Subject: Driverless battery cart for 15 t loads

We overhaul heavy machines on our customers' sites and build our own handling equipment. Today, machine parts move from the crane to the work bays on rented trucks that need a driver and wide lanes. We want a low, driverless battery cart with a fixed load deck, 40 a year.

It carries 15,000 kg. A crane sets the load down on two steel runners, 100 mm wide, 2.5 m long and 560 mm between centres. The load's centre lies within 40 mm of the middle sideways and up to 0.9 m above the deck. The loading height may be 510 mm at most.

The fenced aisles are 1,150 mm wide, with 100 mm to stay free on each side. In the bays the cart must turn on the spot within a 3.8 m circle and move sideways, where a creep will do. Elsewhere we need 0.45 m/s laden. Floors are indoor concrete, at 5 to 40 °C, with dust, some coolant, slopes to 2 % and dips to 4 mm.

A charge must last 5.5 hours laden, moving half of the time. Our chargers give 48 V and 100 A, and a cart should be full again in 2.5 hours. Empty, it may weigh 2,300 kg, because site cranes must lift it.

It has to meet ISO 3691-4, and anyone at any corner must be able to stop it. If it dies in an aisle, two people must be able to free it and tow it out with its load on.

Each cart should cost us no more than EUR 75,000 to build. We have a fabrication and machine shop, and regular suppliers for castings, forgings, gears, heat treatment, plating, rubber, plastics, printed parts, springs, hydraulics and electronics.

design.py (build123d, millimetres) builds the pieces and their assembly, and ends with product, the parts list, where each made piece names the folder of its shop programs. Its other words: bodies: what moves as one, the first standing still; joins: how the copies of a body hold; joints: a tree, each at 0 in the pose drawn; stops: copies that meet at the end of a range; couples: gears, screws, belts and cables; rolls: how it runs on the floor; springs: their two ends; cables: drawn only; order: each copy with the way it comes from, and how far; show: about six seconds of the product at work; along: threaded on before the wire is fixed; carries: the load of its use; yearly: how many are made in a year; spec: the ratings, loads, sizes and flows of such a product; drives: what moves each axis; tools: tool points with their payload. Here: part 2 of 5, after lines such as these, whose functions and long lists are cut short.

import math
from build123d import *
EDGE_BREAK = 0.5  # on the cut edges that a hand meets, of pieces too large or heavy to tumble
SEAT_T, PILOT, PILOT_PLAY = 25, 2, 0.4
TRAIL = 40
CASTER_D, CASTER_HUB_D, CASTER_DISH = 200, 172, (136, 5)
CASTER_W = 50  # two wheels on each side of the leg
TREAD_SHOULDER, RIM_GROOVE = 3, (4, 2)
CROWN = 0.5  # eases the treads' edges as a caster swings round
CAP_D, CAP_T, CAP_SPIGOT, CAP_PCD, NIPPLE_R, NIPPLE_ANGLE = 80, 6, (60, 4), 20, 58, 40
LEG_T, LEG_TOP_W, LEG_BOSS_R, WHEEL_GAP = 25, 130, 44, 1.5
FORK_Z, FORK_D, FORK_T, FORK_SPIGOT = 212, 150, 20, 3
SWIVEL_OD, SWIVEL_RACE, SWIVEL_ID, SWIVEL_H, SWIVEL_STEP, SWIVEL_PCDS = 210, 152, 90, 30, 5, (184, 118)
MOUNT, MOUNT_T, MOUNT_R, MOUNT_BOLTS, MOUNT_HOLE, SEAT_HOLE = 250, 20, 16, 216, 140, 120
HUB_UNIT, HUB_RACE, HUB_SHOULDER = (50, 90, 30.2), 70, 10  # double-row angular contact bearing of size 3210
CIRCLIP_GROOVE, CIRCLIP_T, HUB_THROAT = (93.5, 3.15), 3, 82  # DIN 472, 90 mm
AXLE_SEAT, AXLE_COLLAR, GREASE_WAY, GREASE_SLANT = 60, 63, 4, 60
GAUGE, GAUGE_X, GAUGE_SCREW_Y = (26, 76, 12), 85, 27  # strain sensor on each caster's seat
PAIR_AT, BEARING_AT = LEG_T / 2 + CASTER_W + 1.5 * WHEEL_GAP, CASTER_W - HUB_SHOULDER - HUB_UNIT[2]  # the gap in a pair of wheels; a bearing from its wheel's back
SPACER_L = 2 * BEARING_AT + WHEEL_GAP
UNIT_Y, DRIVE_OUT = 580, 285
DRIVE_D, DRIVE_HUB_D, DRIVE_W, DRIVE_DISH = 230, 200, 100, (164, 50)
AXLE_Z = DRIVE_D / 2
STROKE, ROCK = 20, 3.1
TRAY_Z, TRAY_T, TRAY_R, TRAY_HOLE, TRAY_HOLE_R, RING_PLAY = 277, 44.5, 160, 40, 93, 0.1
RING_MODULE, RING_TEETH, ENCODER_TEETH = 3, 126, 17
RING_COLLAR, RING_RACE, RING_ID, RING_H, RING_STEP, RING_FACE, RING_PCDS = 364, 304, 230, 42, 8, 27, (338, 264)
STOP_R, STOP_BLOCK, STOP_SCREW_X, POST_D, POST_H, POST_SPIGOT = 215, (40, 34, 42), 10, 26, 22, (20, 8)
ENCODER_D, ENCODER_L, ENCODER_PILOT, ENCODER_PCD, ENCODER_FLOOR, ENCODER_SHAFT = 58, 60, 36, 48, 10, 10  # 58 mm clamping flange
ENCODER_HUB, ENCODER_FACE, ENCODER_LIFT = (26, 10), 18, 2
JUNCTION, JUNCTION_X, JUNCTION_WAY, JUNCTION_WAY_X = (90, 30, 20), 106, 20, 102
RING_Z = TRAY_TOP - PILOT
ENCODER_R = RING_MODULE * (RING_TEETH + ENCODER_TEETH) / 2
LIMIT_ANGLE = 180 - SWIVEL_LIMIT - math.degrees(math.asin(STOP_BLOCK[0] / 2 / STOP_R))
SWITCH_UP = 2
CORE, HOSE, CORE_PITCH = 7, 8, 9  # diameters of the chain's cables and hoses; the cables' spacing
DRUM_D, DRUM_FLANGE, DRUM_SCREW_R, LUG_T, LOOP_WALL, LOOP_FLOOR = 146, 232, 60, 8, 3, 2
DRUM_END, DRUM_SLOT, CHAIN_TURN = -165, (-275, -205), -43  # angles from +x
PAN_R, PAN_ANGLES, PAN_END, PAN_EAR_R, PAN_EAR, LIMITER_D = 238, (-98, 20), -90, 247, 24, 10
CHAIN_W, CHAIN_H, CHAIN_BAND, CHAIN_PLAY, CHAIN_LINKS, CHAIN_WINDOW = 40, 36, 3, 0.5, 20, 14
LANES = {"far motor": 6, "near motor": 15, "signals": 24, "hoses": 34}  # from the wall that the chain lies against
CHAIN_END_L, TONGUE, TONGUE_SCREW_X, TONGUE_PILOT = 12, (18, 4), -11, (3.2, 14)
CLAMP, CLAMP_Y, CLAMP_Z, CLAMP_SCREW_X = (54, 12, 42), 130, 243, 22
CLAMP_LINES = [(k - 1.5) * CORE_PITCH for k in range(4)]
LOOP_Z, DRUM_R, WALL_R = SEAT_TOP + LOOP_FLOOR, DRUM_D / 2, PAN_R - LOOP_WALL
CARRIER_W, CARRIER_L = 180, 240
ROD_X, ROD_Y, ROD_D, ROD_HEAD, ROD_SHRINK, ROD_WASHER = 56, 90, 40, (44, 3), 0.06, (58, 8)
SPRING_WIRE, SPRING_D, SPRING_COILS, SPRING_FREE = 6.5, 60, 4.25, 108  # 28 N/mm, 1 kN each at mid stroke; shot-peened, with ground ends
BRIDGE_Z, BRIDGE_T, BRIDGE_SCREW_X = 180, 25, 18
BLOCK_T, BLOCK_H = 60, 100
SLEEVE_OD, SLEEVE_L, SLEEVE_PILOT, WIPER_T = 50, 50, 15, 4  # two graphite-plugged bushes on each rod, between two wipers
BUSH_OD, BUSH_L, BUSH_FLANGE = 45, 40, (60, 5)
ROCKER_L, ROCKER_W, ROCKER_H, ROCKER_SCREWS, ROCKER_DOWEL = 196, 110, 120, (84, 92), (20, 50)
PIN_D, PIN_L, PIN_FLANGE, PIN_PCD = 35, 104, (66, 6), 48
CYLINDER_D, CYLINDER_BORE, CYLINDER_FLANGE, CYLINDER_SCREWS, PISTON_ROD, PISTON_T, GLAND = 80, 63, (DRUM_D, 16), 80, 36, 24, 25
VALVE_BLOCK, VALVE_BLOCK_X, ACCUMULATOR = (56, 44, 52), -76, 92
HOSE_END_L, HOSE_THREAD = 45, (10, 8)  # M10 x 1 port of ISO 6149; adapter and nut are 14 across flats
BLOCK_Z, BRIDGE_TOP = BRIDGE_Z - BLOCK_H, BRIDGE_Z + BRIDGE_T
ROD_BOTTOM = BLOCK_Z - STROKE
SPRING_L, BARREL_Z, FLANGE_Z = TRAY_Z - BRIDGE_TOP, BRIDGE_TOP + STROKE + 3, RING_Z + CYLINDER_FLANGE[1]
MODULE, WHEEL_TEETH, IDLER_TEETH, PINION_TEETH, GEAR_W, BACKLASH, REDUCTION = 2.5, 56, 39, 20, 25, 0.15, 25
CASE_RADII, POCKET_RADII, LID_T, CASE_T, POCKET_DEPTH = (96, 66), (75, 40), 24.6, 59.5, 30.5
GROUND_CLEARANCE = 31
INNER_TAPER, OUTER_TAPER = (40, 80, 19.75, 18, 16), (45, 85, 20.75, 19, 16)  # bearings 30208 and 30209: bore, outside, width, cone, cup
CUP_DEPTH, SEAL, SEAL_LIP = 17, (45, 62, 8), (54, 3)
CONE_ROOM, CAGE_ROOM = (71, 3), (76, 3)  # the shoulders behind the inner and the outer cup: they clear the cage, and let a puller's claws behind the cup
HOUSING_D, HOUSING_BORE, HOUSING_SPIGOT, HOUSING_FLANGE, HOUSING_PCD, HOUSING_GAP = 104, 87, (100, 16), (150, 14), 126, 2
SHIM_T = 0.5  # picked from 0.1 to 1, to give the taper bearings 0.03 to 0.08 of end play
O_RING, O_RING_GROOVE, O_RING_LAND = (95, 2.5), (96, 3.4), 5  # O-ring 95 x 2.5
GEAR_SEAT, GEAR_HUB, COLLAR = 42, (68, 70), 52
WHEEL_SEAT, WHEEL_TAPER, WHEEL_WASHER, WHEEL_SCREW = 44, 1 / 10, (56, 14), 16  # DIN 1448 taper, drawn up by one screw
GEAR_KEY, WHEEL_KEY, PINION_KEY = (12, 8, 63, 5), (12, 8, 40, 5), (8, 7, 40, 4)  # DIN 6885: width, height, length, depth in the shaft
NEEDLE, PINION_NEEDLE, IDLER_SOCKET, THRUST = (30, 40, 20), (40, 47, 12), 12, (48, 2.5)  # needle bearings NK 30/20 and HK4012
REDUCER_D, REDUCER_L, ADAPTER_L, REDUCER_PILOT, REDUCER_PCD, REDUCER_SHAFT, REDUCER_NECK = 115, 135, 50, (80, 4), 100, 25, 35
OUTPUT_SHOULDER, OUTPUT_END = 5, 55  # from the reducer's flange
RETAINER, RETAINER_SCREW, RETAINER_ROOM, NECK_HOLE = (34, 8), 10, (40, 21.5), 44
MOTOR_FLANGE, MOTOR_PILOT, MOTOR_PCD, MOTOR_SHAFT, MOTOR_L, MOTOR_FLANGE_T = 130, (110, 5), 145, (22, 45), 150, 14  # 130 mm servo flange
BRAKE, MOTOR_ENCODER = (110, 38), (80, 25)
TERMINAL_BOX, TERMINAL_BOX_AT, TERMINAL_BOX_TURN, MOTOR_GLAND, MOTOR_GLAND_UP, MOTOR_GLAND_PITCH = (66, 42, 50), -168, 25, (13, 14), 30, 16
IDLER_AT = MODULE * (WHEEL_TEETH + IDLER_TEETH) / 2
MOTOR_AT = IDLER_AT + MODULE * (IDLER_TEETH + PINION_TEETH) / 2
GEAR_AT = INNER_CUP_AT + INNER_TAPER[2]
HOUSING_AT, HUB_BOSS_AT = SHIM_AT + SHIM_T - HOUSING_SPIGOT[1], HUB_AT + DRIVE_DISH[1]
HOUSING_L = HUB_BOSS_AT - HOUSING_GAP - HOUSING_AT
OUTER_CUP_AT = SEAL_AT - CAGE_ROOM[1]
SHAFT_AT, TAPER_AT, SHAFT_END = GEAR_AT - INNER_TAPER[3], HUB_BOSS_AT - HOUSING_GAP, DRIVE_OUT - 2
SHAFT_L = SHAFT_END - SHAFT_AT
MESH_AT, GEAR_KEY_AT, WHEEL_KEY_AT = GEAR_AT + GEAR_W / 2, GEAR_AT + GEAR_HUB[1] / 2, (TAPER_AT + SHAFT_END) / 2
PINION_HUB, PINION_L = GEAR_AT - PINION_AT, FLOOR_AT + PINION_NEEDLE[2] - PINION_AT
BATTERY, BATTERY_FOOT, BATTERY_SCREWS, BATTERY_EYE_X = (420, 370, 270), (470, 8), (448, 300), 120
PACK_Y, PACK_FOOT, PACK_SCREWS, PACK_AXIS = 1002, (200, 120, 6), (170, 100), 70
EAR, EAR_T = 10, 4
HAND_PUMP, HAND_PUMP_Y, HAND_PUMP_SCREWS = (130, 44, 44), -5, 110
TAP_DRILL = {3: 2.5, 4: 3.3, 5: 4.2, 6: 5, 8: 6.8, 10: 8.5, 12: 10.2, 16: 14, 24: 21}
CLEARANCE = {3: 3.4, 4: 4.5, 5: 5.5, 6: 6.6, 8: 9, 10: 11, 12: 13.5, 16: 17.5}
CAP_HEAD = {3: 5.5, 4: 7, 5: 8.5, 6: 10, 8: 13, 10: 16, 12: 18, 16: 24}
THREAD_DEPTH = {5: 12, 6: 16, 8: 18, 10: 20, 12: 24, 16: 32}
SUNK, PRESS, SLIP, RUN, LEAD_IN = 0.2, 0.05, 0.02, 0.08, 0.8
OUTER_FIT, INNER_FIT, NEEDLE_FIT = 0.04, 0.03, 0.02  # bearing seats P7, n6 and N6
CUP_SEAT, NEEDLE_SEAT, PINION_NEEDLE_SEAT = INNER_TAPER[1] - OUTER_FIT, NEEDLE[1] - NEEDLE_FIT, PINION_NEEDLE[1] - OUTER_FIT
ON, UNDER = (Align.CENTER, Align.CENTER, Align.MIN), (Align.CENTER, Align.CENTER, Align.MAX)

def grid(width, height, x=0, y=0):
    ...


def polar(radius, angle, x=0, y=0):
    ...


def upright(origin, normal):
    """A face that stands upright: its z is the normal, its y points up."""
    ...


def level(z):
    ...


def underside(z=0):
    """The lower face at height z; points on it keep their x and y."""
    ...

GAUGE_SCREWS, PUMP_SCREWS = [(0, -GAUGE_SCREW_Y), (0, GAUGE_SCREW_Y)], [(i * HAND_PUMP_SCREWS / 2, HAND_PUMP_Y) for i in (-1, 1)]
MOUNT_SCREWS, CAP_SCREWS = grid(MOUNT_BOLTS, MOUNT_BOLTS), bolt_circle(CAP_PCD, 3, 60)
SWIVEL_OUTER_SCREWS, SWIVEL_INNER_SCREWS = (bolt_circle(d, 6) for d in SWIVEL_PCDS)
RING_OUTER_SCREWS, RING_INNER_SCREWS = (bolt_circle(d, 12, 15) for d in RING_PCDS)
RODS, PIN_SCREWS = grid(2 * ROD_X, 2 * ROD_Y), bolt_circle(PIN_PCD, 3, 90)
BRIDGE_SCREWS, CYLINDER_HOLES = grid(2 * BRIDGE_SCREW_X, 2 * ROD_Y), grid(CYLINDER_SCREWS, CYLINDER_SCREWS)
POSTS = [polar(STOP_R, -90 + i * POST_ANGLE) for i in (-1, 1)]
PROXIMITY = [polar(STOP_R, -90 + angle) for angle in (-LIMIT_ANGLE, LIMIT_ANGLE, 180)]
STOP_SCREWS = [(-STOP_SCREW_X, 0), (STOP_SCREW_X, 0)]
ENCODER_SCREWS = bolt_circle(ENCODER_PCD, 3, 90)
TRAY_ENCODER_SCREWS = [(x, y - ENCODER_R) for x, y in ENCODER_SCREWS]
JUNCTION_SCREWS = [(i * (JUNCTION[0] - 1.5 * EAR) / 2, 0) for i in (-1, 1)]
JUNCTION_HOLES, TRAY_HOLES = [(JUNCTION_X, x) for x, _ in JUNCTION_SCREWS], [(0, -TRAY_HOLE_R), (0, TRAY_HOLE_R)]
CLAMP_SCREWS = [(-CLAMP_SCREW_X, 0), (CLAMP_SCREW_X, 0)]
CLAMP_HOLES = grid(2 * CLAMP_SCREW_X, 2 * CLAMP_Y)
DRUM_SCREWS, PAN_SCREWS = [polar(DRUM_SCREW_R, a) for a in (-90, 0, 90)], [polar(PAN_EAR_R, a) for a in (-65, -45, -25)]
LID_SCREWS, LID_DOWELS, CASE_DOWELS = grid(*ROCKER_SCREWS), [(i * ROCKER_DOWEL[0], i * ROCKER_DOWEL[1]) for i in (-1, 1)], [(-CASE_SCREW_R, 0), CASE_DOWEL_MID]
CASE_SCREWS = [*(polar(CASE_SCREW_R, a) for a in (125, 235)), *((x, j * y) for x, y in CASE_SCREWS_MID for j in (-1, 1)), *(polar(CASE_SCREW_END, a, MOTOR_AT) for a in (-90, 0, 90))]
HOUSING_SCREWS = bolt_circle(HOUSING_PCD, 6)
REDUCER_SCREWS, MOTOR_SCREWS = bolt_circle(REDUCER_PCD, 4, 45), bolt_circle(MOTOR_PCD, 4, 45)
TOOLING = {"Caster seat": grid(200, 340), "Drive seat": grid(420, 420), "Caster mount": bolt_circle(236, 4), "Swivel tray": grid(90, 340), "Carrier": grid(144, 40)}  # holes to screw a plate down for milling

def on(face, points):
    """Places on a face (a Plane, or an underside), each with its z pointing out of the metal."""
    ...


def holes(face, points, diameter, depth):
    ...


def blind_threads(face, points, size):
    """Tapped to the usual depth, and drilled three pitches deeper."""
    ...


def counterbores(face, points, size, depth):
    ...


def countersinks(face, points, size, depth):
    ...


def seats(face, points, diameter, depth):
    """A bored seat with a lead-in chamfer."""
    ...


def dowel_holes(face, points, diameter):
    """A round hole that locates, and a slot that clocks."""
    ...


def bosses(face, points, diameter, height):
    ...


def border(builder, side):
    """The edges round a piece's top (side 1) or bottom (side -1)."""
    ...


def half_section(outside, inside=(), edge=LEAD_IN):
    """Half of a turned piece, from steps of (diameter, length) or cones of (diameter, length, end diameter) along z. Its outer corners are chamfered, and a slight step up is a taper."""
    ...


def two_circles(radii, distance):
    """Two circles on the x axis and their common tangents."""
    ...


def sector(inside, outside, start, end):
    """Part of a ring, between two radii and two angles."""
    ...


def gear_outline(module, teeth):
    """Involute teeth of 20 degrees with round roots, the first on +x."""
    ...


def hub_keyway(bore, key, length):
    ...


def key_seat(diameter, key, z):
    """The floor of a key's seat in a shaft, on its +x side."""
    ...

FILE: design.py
# ================================================================ casters
def make_caster_mount():
    with BuildPart() as plate:
        with BuildSketch():
            RectangleRounded(MOUNT, MOUNT, MOUNT_R)
            Circle(MOUNT_HOLE / 2, mode=Mode.SUBTRACT)
        extrude(amount=MOUNT_T)
        holes(underside(), [(0, 0)], SWIVEL_OD + PILOT_PLAY, PILOT)
        holes(level(MOUNT_T), SWIVEL_OUTER_SCREWS, 10, MOUNT_T)
        holes(level(MOUNT_T), MOUNT_SCREWS, CLEARANCE[16], MOUNT_T)
        holes(level(MOUNT_T), TOOLING["Caster mount"], CLEARANCE[6], MOUNT_T)
    return plate.part


def make_fork_plate():
    with BuildPart() as plate:
        revolve(half_section([(FORK_D, FORK_T), (SWIVEL_ID - RUN, FORK_SPIGOT)]), Axis.Z)
        holes(level(FORK_T), SWIVEL_INNER_SCREWS, 10, FORK_T)
    return plate.part


def make_fork_leg():
    """Its origin is the axle; the swivel axis lies the trail ahead of it."""
    top = FORK_Z - CASTER_D / 2
    with BuildPart() as leg:
        with BuildSketch():
            with BuildLine():
                boss = CenterArc((0, 0), LEG_BOSS_R, 210, 170)
                Polyline(boss @ 1, (LEG_TOP_W / 2 - TRAIL, top), (-LEG_TOP_W / 2 - TRAIL, top), boss @ 0)
            make_face()
        extrude(amount=LEG_T)
        seats(level(LEG_T), [(0, 0)], AXLE_SEAT, LEG_T)
    return leg.part


AXLE_SHOULDER, JOURNAL = WHEEL_GAP + HUB_SHOULDER, 2 * HUB_UNIT[2] + SPACER_L - 1
AXLE_L = LEG_T + 2 * (AXLE_SHOULDER + JOURNAL)


def make_caster_axle():
    """Goes into the leg up to its collar, and is welded all round on both sides with a throat of 5."""
    journal = (HUB_UNIT[0] - SLIP, JOURNAL)
    with BuildPart() as axle:
        revolve(half_section([journal, (AXLE_SEAT - RUN, AXLE_SHOULDER + LEG_T), (AXLE_COLLAR, AXLE_SHOULDER), journal]), Axis.Z)
        blind_threads(level(AXLE_L), CAP_SCREWS, 6)
        blind_threads(underside(), CAP_SCREWS, 6)
    return axle.part


def make_wheel_spacer():
    with BuildPart() as spacer:
        revolve(half_section([(CAP_SPIGOT[0], SPACER_L)], [(HUB_UNIT[0] + 0.2, SPACER_L)]), Axis.Z)
    return spacer.part


DISH_FLOOR = CASTER_W - CASTER_DISH[1]
NIPPLE_AT, NIPPLE_THREAD = polar(NIPPLE_R, NIPPLE_ANGLE), 8
GREASE_SLOPE = Vector(0, 0, -1).rotate(Axis.Y, GREASE_SLANT).rotate(Axis.Z, NIPPLE_ANGLE)
GREASE_CROSS = Plane(Vector(*polar(HUB_UNIT[1] / 2, NIPPLE_ANGLE), BEARING_AT + HUB_UNIT[2] / 2) + GREASE_SLOPE * GREASE_WAY, z_dir=GREASE_SLOPE)
GREASE_CROSS_L = GREASE_WAY + (NIPPLE_R - HUB_UNIT[1] / 2) / math.sin(math.radians(GREASE_SLANT))
GREASE_DEPTH = math.ceil(DISH_FLOOR - (GREASE_CROSS.origin - GREASE_SLOPE * GREASE_CROSS_L).Z) + GREASE_WAY


def groove_starts(width):
    return [k * width / 4 - RIM_GROOVE[0] / 2 for k in (1, 3)]


def rim_grooves(diameter, width):
    """Two grooves that key a tread to its hub"""
    with BuildSketch(*(level(z) for z in groove_starts(width))) as rings:
        Circle(diameter / 2)
        Circle(diameter / 2 - RIM_GROOVE[1], mode=Mode.SUBTRACT)
    return extrude(rings.sketch, RIM_GROOVE[0], mode=Mode.PRIVATE)


def make_caster_hub():
    """Its back is z = 0, and the bearing goes in from there; the two wheels of a pair stand back to back."""
    with BuildPart() as hub:
        revolve(half_section([(CASTER_HUB_D, CASTER_W)], [(HUB_UNIT[1] - OUTER_FIT, CASTER_W - HUB_SHOULDER), (HUB_THROAT, HUB_SHOULDER - CASTER_DISH[1]), CASTER_DISH]), Axis.Z)
        add(rim_grooves(CASTER_HUB_D, CASTER_W), mode=Mode.SUBTRACT)
        holes(level(BEARING_AT), [(0, 0)], *CIRCLIP_GROOVE)
        holes(level(DISH_FLOOR), [NIPPLE_AT], 6, NIPPLE_THREAD)
        holes(level(DISH_FLOOR), [NIPPLE_AT], TAP_DRILL[6], GREASE_DEPTH)
        holes(GREASE_CROSS, [(0, 0)], GREASE_WAY, GREASE_CROSS_L)  # grease way, drilled aslant from the bore
    return hub.part


def tread(outside, inside, width, crown=0):
    with BuildPart() as tyre:
        with BuildSketch(Plane.XZ) as section:
            with BuildLine():
                sides = Polyline((outside / 2 - crown, 0), (inside / 2, 0), (inside / 2, width), (outside / 2 - crown, width))
                if crown:
                    ThreePointArc(sides @ 1, (outside / 2, width / 2), sides @ 0)
                else:
                    Line(sides @ 1, sides @ 0)
            make_face()
            fillet(section.vertices().group_by(Axis.X)[-1], TREAD_SHOULDER)
        revolve(axis=Axis.Z)
        add(rim_grooves(inside, width))
    return tyre.part


def make_caster_tread():
    return tread(CASTER_D, CASTER_HUB_D, CASTER_W, CROWN)


CAP_H = CAP_SPIGOT[1] + CAP_T


def make_axle_cap():
    with BuildPart() as cap:
        revolve(half_section([CAP_SPIGOT, (CAP_D, CAP_T)]), Axis.Z)
        countersinks(level(CAP_H), CAP_SCREWS, 6, CAP_H)
    return cap.part


# ================================================================ swivel and suspension
ENCODER_POINT, SWIVEL_LOBE = (0, -ENCODER_R), 24
ENCODER_BORE, BARREL_BORE, RING_PILOT = ENCODER_PILOT + 0.1, CYLINDER_D + 1, RING_RACE + RING_PLAY
BRIDGE_BORE, BRIDGE_BORE_L, ROD_BORE, ROD_HEAD_BORE = SLEEVE_OD + 0.1, SLEEVE_PILOT + 1 + WIPER_T, ROD_D + 1, ROD_HEAD[0] + 0.5


def make_swivel_tray():
    lobes = [(*PROXIMITY[2], SWIVEL_LOBE), *((x, y, SWIVEL_LOBE + 6) for x, y in PROXIMITY[:2]), (*ENCODER_POINT, ENCODER_D / 2 + 14)]
    with BuildPart() as tray:
        with BuildSketch():
            Circle(TRAY_R)
            for x, y, radius in lobes:
                add(two_circles((TRAY_R, radius), math.hypot(x, y)), rotation=math.degrees(math.atan2(y, x)))
            Polygon((0, 0), *(polar(STOP_R + SWIVEL_LOBE + 6, -90 + k * LIMIT_ANGLE) for k in (-1, -0.5, 0, 0.5, 1)), align=None)
        extrude(amount=TRAY_T)
        top, recess = level(TRAY_T), level(TRAY_T - PILOT)
        holes(top, [(0, 0)], RING_PILOT, PILOT)
        holes(top, [(0, 0)], BARREL_BORE, TRAY_T)
        holes(top, RING_INNER_SCREWS + PROXIMITY, 12, TRAY_T)
        blind_threads(recess, CYLINDER_HOLES, 10)
        holes(recess, RODS, ROD_HEAD_BORE, ROD_HEAD[1] + SUNK)
        holes(recess, RODS, ROD_D, TRAY_T)
        seats(recess, TRAY_HOLES, TRAY_HOLE, TRAY_T)
        seats(underside(), TRAY_HOLES, TRAY_HOLE, TRAY_T - PILOT)
        holes(top, POSTS, CLEARANCE[12], TRAY_T)
        seats(top, POSTS, *POST_SPIGOT)
        holes(underside(), [ENCODER_POINT], ENCODER_D + 2, TRAY_T - ENCODER_FLOOR)
        holes(top, [ENCODER_POINT], ENCODER_BORE, TRAY_T)
        countersinks(top, TRAY_ENCODER_SCREWS, 4, TRAY_T)
        holes(top, [(JUNCTION_WAY_X, 0)], JUNCTION_WAY, TRAY_T)
        blind_threads(underside(), JUNCTION_HOLES, 6)
        blind_threads(underside(), CLAMP_HOLES, 5)
        holes(top, TOOLING["Swivel tray"], CLEARANCE[6], TRAY_T)
    return tray.part


def make_stop_post():
    with BuildPart() as post:
        revolve(half_section([(POST_SPIGOT[0] - RUN, POST_SPIGOT[1] - 1), (POST_D, POST_H)]), Axis.Z)
        holes(underside(), [(0, 0)], 12, POST_SPIGOT[1] - 1 + POST_H)
    return post.part


def make_stop_block():
    with BuildPart() as block:
        Box(*STOP_BLOCK, align=UNDER)
        blind_threads(level(0), STOP_SCREWS, 10)
    return block.part


GRUB = upright((ENCODER_HUB[0] / 2, 0, ENCODER_HUB[1] / 2), (1, 0, 0))


def make_encoder_pinion():
    with BuildPart() as pinion:
        Cylinder(ENCODER_HUB[0] / 2, ENCODER_HUB[1], align=ON)
        extrude(level(ENCODER_HUB[1]) * gear_outline(RING_MODULE, ENCODER_TEETH), ENCODER_FACE, dir=(0, 0, 1))
        seats(underside(), [(0, 0)], ENCODER_SHAFT, ENCODER_HUB[1] + ENCODER_FACE)
        holes(GRUB, [(0, 0)], 4, ENCODER_HUB[0] / 2)
    return pinion.part


DRUM_ANCHOR = Rot(0, 0, DRUM_END) * Pos(DRUM_R, -CHAIN_END_L / 2)
PAN_ANCHOR = Rot(0, 0, PAN_END) * Pos(WALL_R, -CHAIN_END_L / 2) * Rot(0, 0, 180)
TONGUE_Z, BEHIND = CHAIN_H - TONGUE[1], (Align.MAX, Align.CENTER, Align.MIN)


def chain_anchor(place, foot):
    """A notch in the wall and a boss behind it, for the tongue of a chain's end; the boss reaches so far below the chain."""
    with Locations(place * Pos(-1, 0, -foot)):
        Box(TONGUE[0] - 1, CHAIN_END_L, foot + TONGUE_Z, align=BEHIND)
    with Locations(place * Pos(1, 0, TONGUE_Z)):
        Box(TONGUE[0], CHAIN_END_L + 2 * CHAIN_PLAY, TONGUE[1], align=BEHIND, mode=Mode.SUBTRACT)
    holes(Plane(place * Pos(0, 0, TONGUE_Z)), [(TONGUE_SCREW_X, 0)], *TONGUE_PILOT)


def make_cable_drum():
    """Stands on the cylinder's flange and turns with it. The chain winds onto it, and its lines dive through the gap in the floor. Below, it is open round the valve block and its fittings."""
    floor, opening = LOOP_Z - FLANGE_Z, VALVE_BLOCK[2] + 1
    with BuildPart() as drum:
        extrude(level(floor - LOOP_FLOOR) * sector(DRUM_R - LOOP_WALL, DRUM_FLANGE / 2, DRUM_SLOT[1], DRUM_SLOT[0] + 360), LOOP_FLOOR, dir=(0, 0, 1))
        Cylinder(DRUM_R, floor + CHAIN_H, align=ON)
        Cylinder(DRUM_R - LOOP_WALL, floor + CHAIN_H, align=ON, mode=Mode.SUBTRACT)
        with Locations(*DRUM_SCREWS):
            Cylinder(DRUM_R - DRUM_SCREW_R - 1, LUG_T, align=ON)
        with Locations((VALVE_BLOCK_X, 0)):
            Box(VALVE_BLOCK[0] + 2, DRUM_D, opening, align=ON, mode=Mode.SUBTRACT)
        chain_anchor(Pos(0, 0, floor) * DRUM_ANCHOR, floor - opening)
        holes(level(LUG_T), DRUM_SCREWS, LIMITER_D, LUG_T)
    return drum.part


def make_cable_pan():
    """Lies on the drive seat, over the ring's screws. The chain unrolls along its wall."""
    with BuildPart() as pan:
        extrude(sector(DRUM_FLANGE / 2 + 3, PAN_R, *PAN_ANGLES), LOOP_FLOOR, dir=(0, 0, 1))
        extrude(sector(WALL_R, PAN_R, *PAN_ANGLES), LOOP_FLOOR + CHAIN_H, dir=(0, 0, 1))
        chain_anchor(Pos(0, 0, LOOP_FLOOR) * PAN_ANCHOR, LOOP_FLOOR)
        bosses(level(0), PAN_SCREWS, PAN_EAR, LUG_T)
        holes(level(LUG_T), PAN_SCREWS, LIMITER_D, LUG_T)
    return pan.part


ROD_STEPS = [(ROD_D - RUN, TRAY_Z - ROD_BOTTOM), (ROD_D + ROD_SHRINK, RING_Z - TRAY_Z - ROD_HEAD[1] - SUNK), ROD_HEAD]
ROD_L = sum(length for _, length in ROD_STEPS)


def make_guide_rod():
    """Shrunk into the tray at its full diameter; the slewing ring lies over its head."""
    with BuildPart() as rod:
        revolve(half_section(ROD_STEPS, edge=0.5), Axis.Z)
        blind_threads(underside(), [(0, 0)], 8)
    return rod.part


def make_wheel_spring():
    with BuildPart() as spring:
        Cylinder(SPRING_D / 2, SPRING_L, align=ON)
        holes(level(SPRING_L), [(0, 0)], SPRING_D - 2 * SPRING_WIRE, SPRING_L)
    return spring.part


def washer_with_countersink(diameter, thickness, size):
    with BuildPart() as washer:
        revolve(half_section([(diameter, thickness)]), Axis.Z)
        countersinks(level(thickness), [(0, 0)], size, thickness)
    return washer.part


def make_rod_washer():
    return washer_with_countersink(*ROD_WASHER, 8)


def make_carrier_bridge():
    with BuildPart() as bridge:
        with BuildSketch():
            RectangleRounded(CARRIER_W, CARRIER_L, 12)
        extrude(amount=BRIDGE_T)
        holes(underside(), RODS, ROD_BORE, BRIDGE_T)
        seats(underside(), RODS, BRIDGE_BORE, BRIDGE_BORE_L)
        counterbores(level(BRIDGE_T), BRIDGE_SCREWS, 12, BRIDGE_T)
        counterbores(underside(), [(0, 0)], 12, BRIDGE_T)
        holes(level(BRIDGE_T), TOOLING["Carrier"], CLEARANCE[6], BRIDGE_T)
    return bridge.part


BLOCK_FACE = upright((0, -BLOCK_T / 2, AXLE_Z - BLOCK_Z), (0, -1, 0))
BLOCK_SLEEVES, BLOCK_SCREWS = [(-ROD_X, 0), (ROD_X, 0)], [(-BRIDGE_SCREW_X, 0), (BRIDGE_SCREW_X, 0)]


def make_carrier_block():
    with BuildPart() as block:
        Box(CARRIER_W, BLOCK_T, BLOCK_H, align=ON)
        seats(underside(), BLOCK_SLEEVES, SLEEVE_OD, BLOCK_H)
        seats(level(BLOCK_H), BLOCK_SLEEVES, SLEEVE_OD, BLOCK_H)
        blind_threads(level(BLOCK_H), BLOCK_SCREWS, 12)
        seats(BLOCK_FACE, [(0, 0)], PIN_D, BLOCK_T)
        blind_threads(BLOCK_FACE, PIN_SCREWS, 6)
    return block.part


def make_rocker_pin():
    with BuildPart() as pin:
        revolve(half_section([(PIN_D - RUN, PIN_L - BLOCK_T), (PIN_D - SLIP, BLOCK_T), PIN_FLANGE]), Axis.Z)
        countersinks(level(PIN_L + PIN_FLANGE[1]), PIN_SCREWS, 6, PIN_FLANGE[1])
    return pin.part


ROCKER_ENDS = [upright((i * ROCKER_L / 2, 0, 0), (i, 0, 0)) for i in (1, -1)]
ROCKER_SIDES = [upright((0, j * ROCKER_W / 2, 0), (0, j, 0)) for j in (-1, 1)]


def make_rocker():
    with BuildPart() as rocker:
        Box(ROCKER_L, ROCKER_W, ROCKER_H)
        chamfer(rocker.edges(), EDGE_BREAK)
        for side in ROCKER_SIDES:
            seats(side, [(0, 0)], BUSH_OD, ROCKER_W / 2)
        for end in ROCKER_ENDS:
            blind_threads(end, LID_SCREWS, 12)
            dowel_holes(end, LID_DOWELS, 10)
    return rocker.part


# ================================================================ drive train
LID_REDUCER_SCREWS, PILOT_DEPTH = [(MOTOR_AT + x, y) for x, y in REDUCER_SCREWS], REDUCER_PILOT[1] + 0.5


def case_outline():
    """Cut flat toward the floor, and alike on top."""
    with BuildSketch() as outline:
        add(two_circles(CASE_RADII, MOTOR_AT))
        Rectangle(4 * MOTOR_AT, 2 * (AXLE_Z - GROUND_CLEARANCE), mode=Mode.INTERSECT)
    return outline.sketch

def make_gear_cover():
    with BuildPart() as cover:
        extrude(case_outline(), LID_T)
        chamfer(border(cover, 1) + border(cover, -1), EDGE_BREAK)
        top = level(LID_T)
        seats(top, [(0, 0)], CUP_SEAT, CUP_DEPTH)
        holes(top, [(0, 0)], CONE_ROOM[0], CUP_DEPTH + CONE_ROOM[1])
        seats(top, [(IDLER_AT, 0)], NEEDLE[0], IDLER_SOCKET)
        holes(top, [(MOTOR_AT, 0)], NECK_HOLE, LID_T)
        seats(underside(), [(MOTOR_AT, 0)], REDUCER_PILOT[0], PILOT_DEPTH)
        counterbores(top, LID_SCREWS, 12, LID_T)
        counterbores(top, LID_REDUCER_SCREWS, 10, LID_T)
        holes(top, CASE_SCREWS, 8, LID_T)
        holes(top, LID_DOWELS, 10, LID_T)
        holes(top, CASE_DOWELS, 8, LID_T)
    return cover.part


def make_gear_case():
    with BuildPart() as case:
        extrude(case_outline(), CASE_T)
        chamfer(border(case, 1) + border(case, -1), EDGE_BREAK)
        extrude(two_circles(POCKET_RADII, MOTOR_AT), POCKET_DEPTH, mode=Mode.SUBTRACT)
        floor, top = underside(POCKET_DEPTH), level(CASE_T)
        seats(top, [(0, 0)], HOUSING_SPIGOT[0], CASE_T)
        blind_threads(top, HOUSING_SCREWS, 10)
        seats(floor, [(IDLER_AT, 0)], NEEDLE[0], IDLER_SOCKET)
        seats(floor, [(MOTOR_AT, 0)], PINION_NEEDLE_SEAT, PINION_NEEDLE[2])
        holes(floor, [(MOTOR_AT, 0)], *RETAINER_ROOM)
        counterbores(top, CASE_SCREWS, 8, CASE_T)
        dowel_holes(underside(), CASE_DOWELS, 8)
    return case.part


FLANGE_TOP = HOUSING_SPIGOT[1] + HOUSING_FLANGE[1]


def make_bearing_housing():
    """Reaches into the wheel, so that the outer bearing stands under the tread."""
    outside = [(HOUSING_SPIGOT[0] - 2 * SLIP, HOUSING_SPIGOT[1]), HOUSING_FLANGE, (HOUSING_D, HOUSING_L - FLANGE_TOP)]
    inside = [(HOUSING_BORE, OUTER_CUP_AT - CUP_DEPTH - HOUSING_AT), (OUTER_TAPER[1] - OUTER_FIT, CUP_DEPTH), CAGE_ROOM, SEAL[1:], SEAL_LIP]
    with BuildPart() as housing:
        revolve(half_section(outside, inside), Axis.Z)
        with BuildSketch(level(O_RING_LAND)):
            Circle(HOUSING_SPIGOT[0] / 2)
            Circle(O_RING_GROOVE[0] / 2, mode=Mode.SUBTRACT)
        extrude(amount=O_RING_GROOVE[1], mode=Mode.SUBTRACT)
        holes(level(FLANGE_TOP), HOUSING_SCREWS, CLEARANCE[10], HOUSING_FLANGE[1])
    return housing.part


def make_bearing_shim():
    with BuildPart() as shim:
        Cylinder(HOUSING_FLANGE[0] / 2, SHIM_T, align=ON)
        holes(level(SHIM_T), [(0, 0)], HOUSING_SPIGOT[0] + 2, SHIM_T)
        holes(level(SHIM_T), HOUSING_SCREWS, CLEARANCE[10], SHIM_T)
    return shim.part


def taper_d(at):
    return WHEEL_SEAT - WHEEL_TAPER * (at - TAPER_AT)


CONE_AT, KEY_D = OUTER_CUP_AT - OUTER_TAPER[2], taper_d(WHEEL_KEY_AT)
SHAFT_STEPS = [(INNER_TAPER[0] + INNER_FIT, INNER_TAPER[3] + SUNK), (GEAR_SEAT + PRESS, GEAR_HUB[1] - SUNK), (COLLAR, CONE_AT - GEAR_AT - GEAR_HUB[1]),
               (OUTER_TAPER[0] + INNER_FIT, TAPER_AT - CONE_AT), (WHEEL_SEAT, SHAFT_END - TAPER_AT, taper_d(SHAFT_END))]
SHAFT_KEYS = [(GEAR_SEAT, GEAR_KEY, GEAR_KEY_AT - SHAFT_AT), (KEY_D, WHEEL_KEY, WHEEL_KEY_AT - SHAFT_AT)]


def make_wheel_shaft():
    with BuildPart() as shaft:
        revolve(half_section(SHAFT_STEPS, edge=0.5), Axis.Z)
        for diameter, key, z in SHAFT_KEYS:
            with BuildSketch(key_seat(diameter, key, z)):
                SlotOverall(key[2], key[0])
            extrude(amount=key[1], mode=Mode.SUBTRACT)
        blind_threads(level(SHAFT_L), [(0, 0)], WHEEL_SCREW)
    return shaft.part


def gear(teeth, bore, key=None, hub=(), start=0):
    """Its teeth begin at `start` on a hub, which is given as steps of (diameter, length)."""
    length = sum(step for _, step in hub) or GEAR_W
    with BuildPart() as wheel:
        extrude(level(start) * gear_outline(MODULE, teeth), GEAR_W, dir=(0, 0, 1))
        if hub:
            revolve(half_section(hub), Axis.Z)
        seats(level(length), [(0, 0)], bore, length)
        seats(underside(), [(0, 0)], bore, length)
        if key:
            hub_keyway(bore, key, length)
    return wheel.part


def make_wheel_gear():
    return gear(WHEEL_TEETH, GEAR_SEAT, GEAR_KEY, [GEAR_HUB])


def make_idler():
    return gear(IDLER_TEETH, NEEDLE_SEAT)


PINION_JOURNAL = PINION_NEEDLE[0] - SLIP  # under size by as much as the tight seat closes the bearing's cup


def make_pinion():
    """Its outer hub runs in a needle bearing, which takes most of the tooth load off the reducer."""
    return gear(PINION_TEETH, REDUCER_SHAFT, PINION_KEY, [(PINION_JOURNAL, PINION_L)], PINION_HUB)


IDLER_PIN_L = 2 * IDLER_SOCKET + POCKET_DEPTH - 0.5


def make_idler_pin():
    with BuildPart() as pin:
        revolve(half_section([(NEEDLE[0] - SLIP, IDLER_PIN_L)]), Axis.Z)
    return pin.part


def make_thrust_washer():
    with BuildPart() as washer:
        revolve(half_section([THRUST], [(NEEDLE[0] + 0.2, THRUST[1])], edge=0), Axis.Z)
    return washer.part


def make_pinion_retainer():
    return washer_with_countersink(*RETAINER, RETAINER_SCREW)


HUB_TAPER = (taper_d(HUB_BOSS_AT), DRIVE_W - DRIVE_DISH[1], taper_d(DRIVE_OUT))


def make_drive_hub():
    with BuildPart() as hub:
        revolve(half_section([(DRIVE_HUB_D, DRIVE_W)], [DRIVE_DISH, HUB_TAPER], edge=0.5), Axis.Z)
        add(rim_grooves(DRIVE_HUB_D, DRIVE_W), mode=Mode.SUBTRACT)
        hub_keyway(KEY_D, WHEEL_KEY, DRIVE_W)
    return hub.part


def make_wheel_washer():
    with BuildPart() as washer:
        revolve(half_section([WHEEL_WASHER], [(CLEARANCE[WHEEL_SCREW], WHEEL_WASHER[1])]), Axis.Z)
    return washer.part


def make_drive_tread():
    return tread(DRIVE_D, DRIVE_HUB_D, DRIVE_W)


# ================================================================ bought: fasteners
def hex_socket(top, size, depth):
    with BuildSketch(level(top)) as socket:
        RegularPolygon(0.38 * size, 6, major_radius=False)
    extrude(socket.sketch, -depth, mode=Mode.SUBTRACT)


def screw(head, size, length):
    """A screw from the outline of its head; the shank points to -z."""
    tip = min(0.12 * size, 0.6)
    with BuildPart() as part:
        with BuildSketch(Plane.XZ):
            Polygon((0, -length), (size / 2 - tip, -length), (size / 2, tip - length), *head, (0, head[-1][1]), align=None)
        revolve(axis=Axis.Z)
        hex_socket(head[-1][1], size * (1 if head[-1][0] > size / 2 else 0.8), 0.4 * size)
    return part.part


def make_cap_screw(size, length):
    r = CAP_HEAD[size] / 2
    return screw([(size / 2, 0), (r, 0), (r, 0.9 * size), (r - 0.1 * size, size)], size, length)


def make_countersunk_screw(size, length):
    return screw([(size / 2, -0.62 * size), (1.12 * size, 0)], size, length)


def make_button_screw(size, length):
    return screw([(size / 2, 0), (0.95 * size, 0), (0.95 * size, 0.08 * size), (0.86 * size, 0.22 * size), (0.38 * size, 0.55 * size)], size, length)


def make_tapping_screw(size, length):
    """Countersunk; its length includes the head."""
    with BuildPart() as part:
        add(turned((0, -length), (0.1 * size, -length), (size / 2, 0.8 * size - length), (size / 2, -0.62 * size), (size, -0.12 * size), (size, 0), (0, 0)))
        for turn in (0, 90):
            Box(size, 0.2 * size, 0.5 * size, rotation=(0, 0, turn), align=UNDER, mode=Mode.SUBTRACT)
    return part.part


def make_set_screw(size, length):
    with BuildPart() as grub:
        Cylinder(size / 2, length, align=UNDER)
        chamfer(grub.edges().sort_by(Axis.Z)[0], 0.12 * size)
        hex_socket(0, 0.66 * size, 0.75 * size)
    return grub.part


def make_dowel(diameter, length):
    with BuildPart() as pin:
        revolve(half_section([(diameter, length)], edge=diameter / 10), Axis.Z)
    return pin.part


def make_key(key):
    with BuildPart() as part:
        with BuildSketch():
            SlotOverall(key[2], key[0])
        extrude(amount=key[1])
    return part.part


def make_ring(bore, outside, width, edge=LEAD_IN):
    with BuildPart() as ring:
        revolve(half_section([(outside, width)], [(bore, width)], edge), Axis.Z)
    return ring.part


def make_circlip():
    with BuildPart() as clip:
        add(make_ring(HUB_THROAT + 2, CIRCLIP_GROOVE[0], CIRCLIP_T, 0))
        Box(CIRCLIP_GROOVE[0], 14, CIRCLIP_T, align=(Align.MIN, Align.CENTER, Align.MIN), mode=Mode.SUBTRACT)
    return clip.part


def turned(*points):
    with BuildPart() as part:
        with BuildSketch(Plane.XZ):
            Polygon(*points, align=None)
        revolve(axis=Axis.Z)
    return part.part


def make_taper_cup(size):
    outside, cup = size[1] / 2, size[4]
    return turned((outside - 8, 0), (outside - 1, 0), (outside, 1), (outside, cup), (outside - 4, cup))


def make_taper_cone(size):
    """With its rollers; it stands in the cup, whose back is z = 0."""
    bore, outside, width, front, cup = size[0] / 2, size[1] / 2, size[2], size[2] - size[3], size[4]
    return turned((bore, front), (outside - 8.05 + front / 4, front), (outside - 4.05, cup), (bore + 9, cup), (bore + 9, width), (bore + 1, width), (bore, width - 1))


def make_o_ring():
    with BuildPart() as ring:
        Torus(sum(O_RING) / 2, O_RING[1] / 2)
    return ring.part


def make_lip_seal():
    bore, outside, width = SEAL
    return turned((outside / 2, 0), (outside / 2, width), (bore / 2 + 1.5, width), (bore / 2, 2.5), (bore / 2 + 1, 1), (bore / 2 + 3, 1), (bore / 2 + 3, width - 2), (outside / 2 - 1.5, width - 2), (outside / 2 - 1.5, 0))


def make_guide_sleeve():
    return make_ring(ROD_D + PRESS, SLEEVE_OD + PRESS, SLEEVE_L)


def make_rod_wiper():
    bore, outside = ROD_D / 2, BRIDGE_BORE / 2
    return turned((bore + 2, 0), (outside, 0), (outside, WIPER_T), (bore + 2, WIPER_T), (bore, WIPER_T / 2))


def make_rocker_bush():
    diameter, flange_t = BUSH_FLANGE
    with BuildPart() as bush:
        revolve(half_section([(diameter, flange_t - RUN), (BUSH_OD + PRESS, BUSH_L - flange_t)], [(PIN_D + PRESS, BUSH_L - RUN)]), Axis.Z)
    return bush.part


def make_swivel_outer():
    with BuildPart() as ring:
        add(make_ring(SWIVEL_RACE, SWIVEL_OD, SWIVEL_H))
        counterbores(underside(), SWIVEL_OUTER_SCREWS, 10, SWIVEL_H)
    return ring.part


def make_swivel_inner():
    with BuildPart() as ring:
        add(make_ring(SWIVEL_ID, SWIVEL_RACE - 0.1, SWIVEL_H))
        counterbores(level(SWIVEL_H), SWIVEL_INNER_SCREWS, 10, SWIVEL_H)
    return ring.part


def make_ring_outer():
    with BuildPart() as ring:
        extrude(gear_outline(RING_MODULE, RING_TEETH).rotate(Axis.Z, -90), RING_FACE, dir=(0, 0, 1))
        Cylinder(RING_COLLAR / 2, RING_H, align=ON)
        holes(level(RING_H), [(0, 0)], RING_RACE, RING_H)
        holes(level(RING_H), RING_OUTER_SCREWS, 12, THREAD_DEPTH[12] + 6)
    return ring.part


def make_ring_inner():
    with BuildPart() as ring:
        add(make_ring(RING_ID, RING_RACE - 0.1, RING_H))
        counterbores(level(RING_H), RING_INNER_SCREWS, 12, RING_H)
    return ring.part


def make_grease_nipple():
    with BuildPart() as nipple:
        add(turned((0, -6), (3, -6), (3, 3), (2, 5), (3.2, 7), (2, 9), (0, 9)))
        with BuildSketch():
            RegularPolygon(4.5, 6, major_radius=False)
        extrude(amount=3)
    return nipple.part


# ================================================================ bought: drives
COLLAR_D, COLLAR_L, SUN, PLANET_CARRIER = 50, 46, (16, 40), (84, 36)
INPUT_AT = MOTOR_PILOT[1] + 2
PINCH = Plane((17, -5, 12), x_dir=(1, 0, 0), z_dir=(0, -1, 0))  # the clamp screw's seat on the input collar
PINCH_ACCESS = upright((PINCH.origin.X, -MOTOR_FLANGE / 2, PINCH.origin.Z + INPUT_AT - REDUCER_L), (0, -1, 0))
CARRIER_AT = INPUT_AT + COLLAR_L + 6 - REDUCER_L


def make_reducer():
    """Its output flange is z = 0; the motor's adapter lies toward -z."""
    with BuildPart() as case:
        Cylinder(REDUCER_D / 2, REDUCER_L, align=UNDER)
        with BuildSketch(level(-REDUCER_L)):
            RectangleRounded(MOTOR_FLANGE, MOTOR_FLANGE, 10)
        extrude(amount=ADAPTER_L)
        bosses(level(0), [(0, 0)], REDUCER_PILOT[0] - SLIP, REDUCER_PILOT[1])
        holes(level(REDUCER_PILOT[1]), [(0, 0)], REDUCER_NECK + 0.1, REDUCER_L)
        holes(underside(-REDUCER_L), [(0, 0)], COLLAR_D + 0.1, CARRIER_AT + REDUCER_L)
        holes(underside(CARRIER_AT - 1), [(0, 0)], PLANET_CARRIER[0] + 2, PLANET_CARRIER[1] + 2)
        holes(PINCH_ACCESS, [(0, 0)], 10, MOTOR_FLANGE / 2)
        holes(underside(-REDUCER_L), [(0, 0)], MOTOR_PILOT[0] + 0.1, MOTOR_PILOT[1] + 1)
        holes(level(0), REDUCER_SCREWS, 10, THREAD_DEPTH[10])
        holes(underside(-REDUCER_L), MOTOR_SCREWS, 8, THREAD_DEPTH[8] + 2)
    return case.part


def make_reducer_output():
    """The planet carrier and its keyed shaft."""
    with BuildPart() as shaft:
        bosses(level(CARRIER_AT), [(0, 0)], *PLANET_CARRIER)
        bosses(level(CARRIER_AT), [(0, 0)], REDUCER_NECK, OUTPUT_SHOULDER - CARRIER_AT)
        holes(underside(CARRIER_AT), [(0, 0)], SUN[0] + 1, SUN[1] - 5)
        bosses(level(0), [(0, 0)], REDUCER_SHAFT - SLIP, OUTPUT_END)
        with Locations(key_seat(REDUCER_SHAFT, PINION_KEY, (OUTPUT_SHOULDER + OUTPUT_END) / 2)):
            add(make_key(PINION_KEY))
        holes(level(OUTPUT_END), [(0, 0)], RETAINER_SCREW, THREAD_DEPTH[RETAINER_SCREW])
    return shaft.part


def make_reducer_input():
    """The sun gear on its slit clamping collar."""
    with BuildPart() as hub:
        Cylinder(COLLAR_D / 2, COLLAR_L, align=ON)
        bosses(level(COLLAR_L), [(0, 0)], *SUN)
        seats(underside(), [(0, 0)], MOTOR_SHAFT[0], MOTOR_SHAFT[1] - INPUT_AT + 2)
        Box(COLLAR_D, 1.5, MOTOR_SHAFT[1] - INPUT_AT + 2, align=(Align.MIN, Align.CENTER, Align.MIN), mode=Mode.SUBTRACT)
        holes(PINCH.offset(COLLAR_D), [(0, 0)], 9, COLLAR_D)
        holes(PINCH, [(0, 0)], CLEARANCE[5], 5)
        holes(PINCH, [(0, 0)], 5, COLLAR_D / 2)
    return hub.part


ROTOR = (70, 100)
MOTOR_BOX = Pos(0, MOTOR_FLANGE / 2, TERMINAL_BOX_AT) * Rot(0, TERMINAL_BOX_TURN, 0)
MOTOR_GLANDS = [MOTOR_BOX * Pos((k - 1.5) * MOTOR_GLAND_PITCH, MOTOR_GLAND_UP, TERMINAL_BOX[2] / 2) for k in range(4)]


def make_motor():
    """Its flange is z = 0; the stator lies toward -z, with the terminal box on its tail. The box's four glands are turned toward the cables' bow."""
    with BuildPart() as motor:
        with BuildSketch():
            RectangleRounded(MOTOR_FLANGE, MOTOR_FLANGE, 10)
        extrude(amount=-MOTOR_FLANGE_T)
        with BuildSketch() as stator:
            Rectangle(MOTOR_FLANGE, MOTOR_FLANGE)
            chamfer(stator.vertices(), 42)
        extrude(amount=-MOTOR_L)
        bosses(level(0), [(0, 0)], *MOTOR_PILOT)
        with Locations(MOTOR_BOX):
            Box(*TERMINAL_BOX, align=(Align.CENTER, Align.MIN, Align.CENTER))
        with Locations(*MOTOR_GLANDS):
            Cylinder(MOTOR_GLAND[0] / 2, MOTOR_GLAND[1], align=ON)
        holes(level(MOTOR_PILOT[1]), [(0, 0)], MOTOR_SHAFT[0] + 0.1, MOTOR_L + MOTOR_PILOT[1])
        holes(level(-24), [(0, 0)], ROTOR[0] + 1.5, ROTOR[1] + 2)
        holes(level(0), MOTOR_SCREWS, CLEARANCE[8], MOTOR_FLANGE_T)
    return motor.part


def make_rotor():
    tail = MOTOR_L + BRAKE[1] + MOTOR_ENCODER[1] / 2
    with BuildPart() as rotor:
        bosses(level(-tail), [(0, 0)], MOTOR_SHAFT[0], tail + MOTOR_SHAFT[1])
        bosses(level(-25 - ROTOR[1]), [(0, 0)], *ROTOR)
    return rotor.part


def make_brake():
    return make_ring(MOTOR_SHAFT[0] + 1, *BRAKE)


def make_motor_encoder():
    with BuildPart() as encoder:
        Cylinder(MOTOR_ENCODER[0] / 2, MOTOR_ENCODER[1], align=UNDER)
        fillet(encoder.edges().sort_by(Axis.Z)[0], 6)
        holes(level(0), [(0, 0)], MOTOR_SHAFT[0] + 1, MOTOR_ENCODER[1] / 2 + 2)
    return encoder.part


PORT_X, HOSE_PORT_ZS, SENSOR_PORT_Z, SENSOR_PLUG, COIL, COIL_AT = -60, (349, 375), 347, (15, 45), (26, 34), (-86, 353)
HOSE_FACE, SENSOR_FACE = (upright((0, j * VALVE_BLOCK[1] / 2, -RING_Z), (0, j, 0)) for j in (-1, 1))
CYLINDER_PORTS = [(PORT_X, z) for z in HOSE_PORT_ZS]


def make_cylinder():
    """Hangs through the tray from its flange, whose underside is z = 0. Accumulator and valve block stand on top; the rod side's way is in the barrel's wall.
    The hoses' ports are on one side of the block; on the other are the lock valve's coil, and the M12 plug that serves it and the sensors."""
    flange, gland = CYLINDER_FLANGE[1], BARREL_Z - RING_Z
    with BuildPart() as barrel:
        bosses(level(0), [(0, 0)], *CYLINDER_FLANGE)
        bosses(underside(), [(0, 0)], CYLINDER_D, -gland)
        bosses(level(flange), [(0, 0)], ACCUMULATOR / 2, ACCUMULATOR / 4)
        with Locations((0, 0, flange + ACCUMULATOR / 2 + 2)):
            Sphere(ACCUMULATOR / 2)
        with Locations((VALVE_BLOCK_X, 0, flange)):
            Box(*VALVE_BLOCK, align=ON)
        hose_ports(HOSE_FACE, CYLINDER_PORTS)
        bosses(SENSOR_FACE, [(-PORT_X, SENSOR_PORT_Z)], *SENSOR_PLUG)
        bosses(SENSOR_FACE, [(-COIL_AT[0], COIL_AT[1])], *COIL)
        holes(underside(gland + GLAND), [(0, 0)], CYLINDER_BORE, PISTON_T + 2 * STROKE)
        holes(underside(gland), [(0, 0)], PISTON_ROD + RUN, GLAND)
        holes(level(flange), CYLINDER_HOLES, CLEARANCE[10], flange)
        holes(level(flange), DRUM_SCREWS, 6, flange)
    return barrel.part


def hose_ports(face, points):
    holes(face, points, HOSE_THREAD[0], HOSE_THREAD[1] + 2)


def make_hose_end():
    """A straight adapter, which seats on z = 0, with the hose's swivel nut and crimped ferrule on it."""
    size, length = HOSE_THREAD
    with BuildPart() as end:
        revolve(half_section([(size, 26), (12.5, HOSE_END_L - 26)]), Axis.Z)
        Cylinder(size / 2, length, align=UNDER)
        for z, height in ((0, 6), (9, 14)):
            with BuildSketch(level(z)):
                RegularPolygon(7, 6, major_radius=False)
            extrude(amount=height)
        holes(level(HOSE_END_L), [(0, 0)], 3, HOSE_END_L + length)
    return end.part


BOW_AT, BOW_R = polar((WALL_R + DRUM_R) / 2, CHAIN_TURN), (WALL_R - DRUM_R) / 2


def chain_path(gap):
    """The line that runs through the chain so far from the walls: along the pan's wall, round the bow, and back round the drum."""
    with BuildLine(mode=Mode.PRIVATE) as path:
        CenterArc((0, 0), WALL_R - gap, PAN_END, CHAIN_TURN - PAN_END)
        CenterArc(BOW_AT, BOW_R - gap, CHAIN_TURN, 180)
        CenterArc((0, 0), DRUM_R + gap, CHAIN_TURN, DRUM_END - CHAIN_TURN)
    return path.wire()


def chain_plan(gap, width):
    """A strip along that line."""
    near, far = gap - width / 2, gap + width / 2
    with BuildSketch() as plan:
        add(sector(WALL_R - far, WALL_R - near, PAN_END, CHAIN_TURN))
        add(Pos(BOW_AT) * sector(BOW_R - far, BOW_R - near, CHAIN_TURN, CHAIN_TURN + 180))
        add(sector(DRUM_R + near, DRUM_R + far, DRUM_END, CHAIN_TURN))
    return plan.sketch


def make_energy_chain():
    """Lies on its side. Between its two bands every link has a comb, which parts the four lanes."""
    middle, inside = CHAIN_PLAY + CHAIN_W / 2, CHAIN_H - 2 * CHAIN_BAND
    path = chain_path(middle)
    pivots = [Plane(path @ t, x_dir=path % t, z_dir=(0, 0, 1)) for t in ((k + 0.5) / CHAIN_LINKS for k in range(CHAIN_LINKS))]
    with BuildPart() as chain:
        extrude(chain_plan(middle, CHAIN_W), CHAIN_H, dir=(0, 0, 1))
        for lane, gap in LANES.items():
            extrude(level(CHAIN_BAND) * chain_plan(gap, (HOSE if lane == "hoses" else CORE) + CHAIN_PLAY), inside, dir=(0, 0, 1), mode=Mode.SUBTRACT)
        for z, width, height in ((CHAIN_BAND, CHAIN_WINDOW, inside), (CHAIN_H - 1, 1, 1)):  # the openings between the combs, and the links' seams
            with BuildSketch(*(pivot.offset(z) for pivot in pivots)):
                Rectangle(width, CHAIN_W + 4)
            extrude(amount=height, mode=Mode.SUBTRACT)
    return chain.part


def make_chain_end():
    """The end link, to which the lines are tied. The wall's face is x = 0, and its tongue reaches over the wall."""
    with BuildPart() as link:
        with BuildSketch(Plane.XZ):
            outside, bar = CHAIN_PLAY + CHAIN_W, CHAIN_PLAY + CHAIN_W - 1.5
            Polygon((CHAIN_PLAY, 0), (outside, 0), (outside, CHAIN_H), (-TONGUE[0], CHAIN_H), (-TONGUE[0], TONGUE_Z), (bar, TONGUE_Z), (bar, CHAIN_BAND), (CHAIN_PLAY, CHAIN_BAND), align=None)
        extrude(amount=CHAIN_END_L / 2, both=True)
        countersinks(level(CHAIN_H), [(TONGUE_SCREW_X, 0)], 4, TONGUE[1])
    return link.part


def make_cable_clamp():
    """Hangs from z = 0; its screws draw its two halves onto the four cables."""
    with BuildPart() as clamp:
        Box(*CLAMP, align=UNDER)
        holes(upright((0, -CLAMP[1] / 2, CLAMP_Z - TRAY_Z), (0, -1, 0)), [(x, 0) for x in CLAMP_LINES], CORE, CLAMP[1])
        holes(level(0), CLAMP_SCREWS, CLEARANCE[5], CLAMP[2])
    return clamp.part


def make_piston():
    with BuildPart() as piston:
        revolve(half_section([(PISTON_ROD, BARREL_Z + GLAND + STROKE - BRIDGE_TOP), (CYLINDER_BORE - RUN, PISTON_T)]), Axis.Z)
        holes(underside(), [(0, 0)], 12, THREAD_DEPTH[12])
    return piston.part


def make_swivel_encoder():
    with BuildPart() as encoder:
        Cylinder(ENCODER_D / 2, ENCODER_L, align=UNDER)
        bosses(level(0), [(0, 0)], ENCODER_PILOT, ENCODER_FLOOR)
        bosses(upright((ENCODER_D / 2 - 2, 0, 10 - ENCODER_L), (1, 0, 0)), [(0, 0)], 12, 3)
        holes(level(ENCODER_FLOOR), [(0, 0)], ENCODER_SHAFT + 0.1, 30)
        holes(level(0), ENCODER_SCREWS, 4, 10)
    return encoder.part


def make_encoder_shaft():
    with BuildPart() as shaft:
        bosses(level(-19), [(0, 0)], ENCODER_SHAFT - SLIP, 53)
        with Locations((ENCODER_SHAFT / 2 - 1, 0, ENCODER_FLOOR + 1)):
            Box(2, ENCODER_SHAFT, 30, align=(Align.MIN, Align.CENTER, Align.MIN), mode=Mode.SUBTRACT)
    return shaft.part


def make_proximity_switch():
    """Its lock nut bears on z = 0."""
    with BuildPart() as switch:
        bosses(level(-12), [(0, 0)], 12, 12 + TRAY_T + SWITCH_UP)
        with BuildSketch():
            RegularPolygon(8.5, 6, major_radius=False)
        extrude(amount=-4)
    return switch.part


JUNCTION_PORTS = (-21, -7, 7, 21)


def make_junction_box():
    with BuildPart() as box:
        Box(*JUNCTION[:2], EAR_T, align=ON)
        Box(JUNCTION[0] - 3 * EAR, *JUNCTION[1:], align=ON)
        bosses(level(JUNCTION[2]), [(x, 0) for x in JUNCTION_PORTS], 9, 3)
        holes(level(EAR_T), JUNCTION_SCREWS, CLEARANCE[6], EAR_T)
    return box.part


PACK_PORTS = {"front cap": (-39, 44), "front rod": (-13, 44), "rear cap": (13, 44), "rear rod": (39, 44), "hand pump": (-39, 18), "suction": (-39, -8)}
PACK_SOCKETS, PACK_TOP = {"enable": (-39, -32), "bus": (-39, -50)}, 2 * PACK_AXIS
TERMINAL_PLUG, DATA_PLUG_H = (16, 13, 12), 20  # double-row push-in plug of pitch 3.5, whose cores go in from above; short RJ45, SMA and bus plugs
PACK_STUDS, PACK_STUD_Z = [(178, 0), (197, 0)], PACK_TOP


def make_power_pack():
    """Tank, valve block with pump, and motor."""
    with BuildPart() as pack:
        Box(*PACK_FOOT, align=ON)
        Box(100, 120, PACK_TOP, align=ON)
        for side, diameter, length in ((-1, 116, 185), (1, 110, 175)):
            with Locations(upright((side * 50, 0, PACK_AXIS + 2), (side, 0, 0))):
                with Locations((0, 0)):
                    Cylinder(diameter / 2 - 20, length, align=ON)
                with Locations((0, 0, 50)):
                    Cylinder(diameter / 2, length - 50, align=ON)
        hose_ports(level(PACK_TOP), PACK_PORTS.values())
        with Locations(*on(level(PACK_TOP), PACK_SOCKETS.values())):
            Box(*TERMINAL_PLUG, align=ON)
        bosses(level(PACK_AXIS), PACK_STUDS, 12, PACK_STUD_Z - PACK_AXIS)
        holes(level(PACK_FOOT[2]), grid(*PACK_SCREWS), CLEARANCE[8], PACK_FOOT[2])
    return pack.part


PUMP_PORTS, PUMP_SIDE = {"suction": (-20, 0), "hand pump": (6, 0)}, upright((0, -HAND_PUMP[1] / 2, HAND_PUMP[2] / 2), (0, -1, 0))


def make_hand_pump():
    """Stands along x on its foot. Its lever goes into the socket through the open hatch; the knob is the release valve."""
    length, width, height = HAND_PUMP
    with BuildPart() as pump:
        Box(length, width, LUG_T, align=ON)
        Box(length - 40, width, height, align=ON)
        bosses(level(height), [(25, 0)], 26, 12)
        holes(level(height + 12), [(25, 0)], 18, 30)
        bosses(level(height), [(-25, 0)], 20, 10)
        hose_ports(PUMP_SIDE, PUMP_PORTS.values())
        holes(level(LUG_T), [(x, 0) for x, _ in PUMP_SCREWS], CLEARANCE[8], LUG_T)
    return pump.part


def make_load_sensor():
    with BuildPart() as sensor:
        Box(*GAUGE, align=ON)
        Box(GAUGE[0], GAUGE_SCREW_Y, 1, align=ON, mode=Mode.SUBTRACT)  # it bears on its two ends
        holes(level(GAUGE[2]), GAUGE_SCREWS, CLEARANCE[8], GAUGE[2])
    return sensor.part


# ================================================================ bought: supply and controls
POST_L = 12
BATTERY_POST_X = 180
BATTERY_POSTS = {key: (i * BATTERY_POST_X, y) for key, i, y in (("charge plus", -1, -125), ("charge minus", -1, -85), ("front minus", -1, -50), ("converter minus", -1, -15),
                                                               ("plus", -1, 30), ("rear minus", -1, 80), ("pack minus", -1, 115), ("data", 1, -55))}
BATTERY_EYES = [(-BATTERY_EYE_X, 0), (BATTERY_EYE_X, 0)]


def make_battery():
    """Every terminal is on top, and it lifts straight out by its two eyes."""
    with BuildPart() as battery:
        Box(*BATTERY, align=ON)
        fillet(battery.edges().filter_by(Axis.Z), 6)
        Box(BATTERY_FOOT[0], BATTERY[1] - 30, BATTERY_FOOT[1], align=ON)
        with Locations((0, 0, BATTERY[2] - 20)):
            Box(BATTERY[0] + 2, BATTERY[1] + 2, 3)
        with Locations((0, 0, BATTERY[2])):
            Box(110, 160, 18, align=ON)  # management board's housing
        bosses(level(BATTERY[2]), BATTERY_POSTS.values(), 14, POST_L)
        holes(level(BATTERY[2]), BATTERY_EYES, 10, THREAD_DEPTH[10])
        holes(level(BATTERY_FOOT[1]), grid(*BATTERY_SCREWS), CLEARANCE[8], BATTERY_FOOT[1])
    return battery.part


def make_lifting_eye():  # DIN 580 M10
    with BuildPart() as bolt:
        Cylinder(12.5, 8, align=ON)
        with Locations((0, 0, 22.5)):
            Torus(17.5, 5, rotation=(90, 0, 0))
        Cylinder(5, 17, align=UNDER)
    return bolt.part


SOCKET_OUT, STUD_H, MOTOR_TERMINAL_Z, POLE_PITCH = 6, 12, 20, 12
MOTOR_TERMINALS, FEEDBACK_SOCKETS = {"near motor": 30, "far motor": 72}, {"near motor": -25, "far motor": -3}  # along the driver's face: screw terminals U, V, W for 16 mm2, and plugs for brake and encoder
SOCKETS = {  # on top
    "Servo driver": {"stop": (-28, -40), "bus": (0, -40)},
    "Bus junction": dict(zip(("board", "pack", "driver", "spare", "trunk", "supply", "safety", "navigation"), ((x, 0) for x in (-78, -60, -42, -24, 24, 42, 60, 78)))),
    "Safety controller": dict(zip(("scanner", "end edge", "stops", "link", "side edge", "driver", "near sensor", "unit", "pack", "far sensor", "bus", "first coil", "far caster", "second coil", "near caster"),
                                  ((x, y) for y in (-20, 0, 20) for x in (-44, -22, 0, 22, 44)))),
    "Navigation controller": {"screen": (-57, 10), "bus": (-40, -25), "front scanner": (-20, -25), "battery": (12, 25), "antenna": (36, 25), "rear scanner": (60, 25)},
    "Contactor": {"coil": (0, -18)},
    "Second contactor": {"coil": (0, -18)},
}
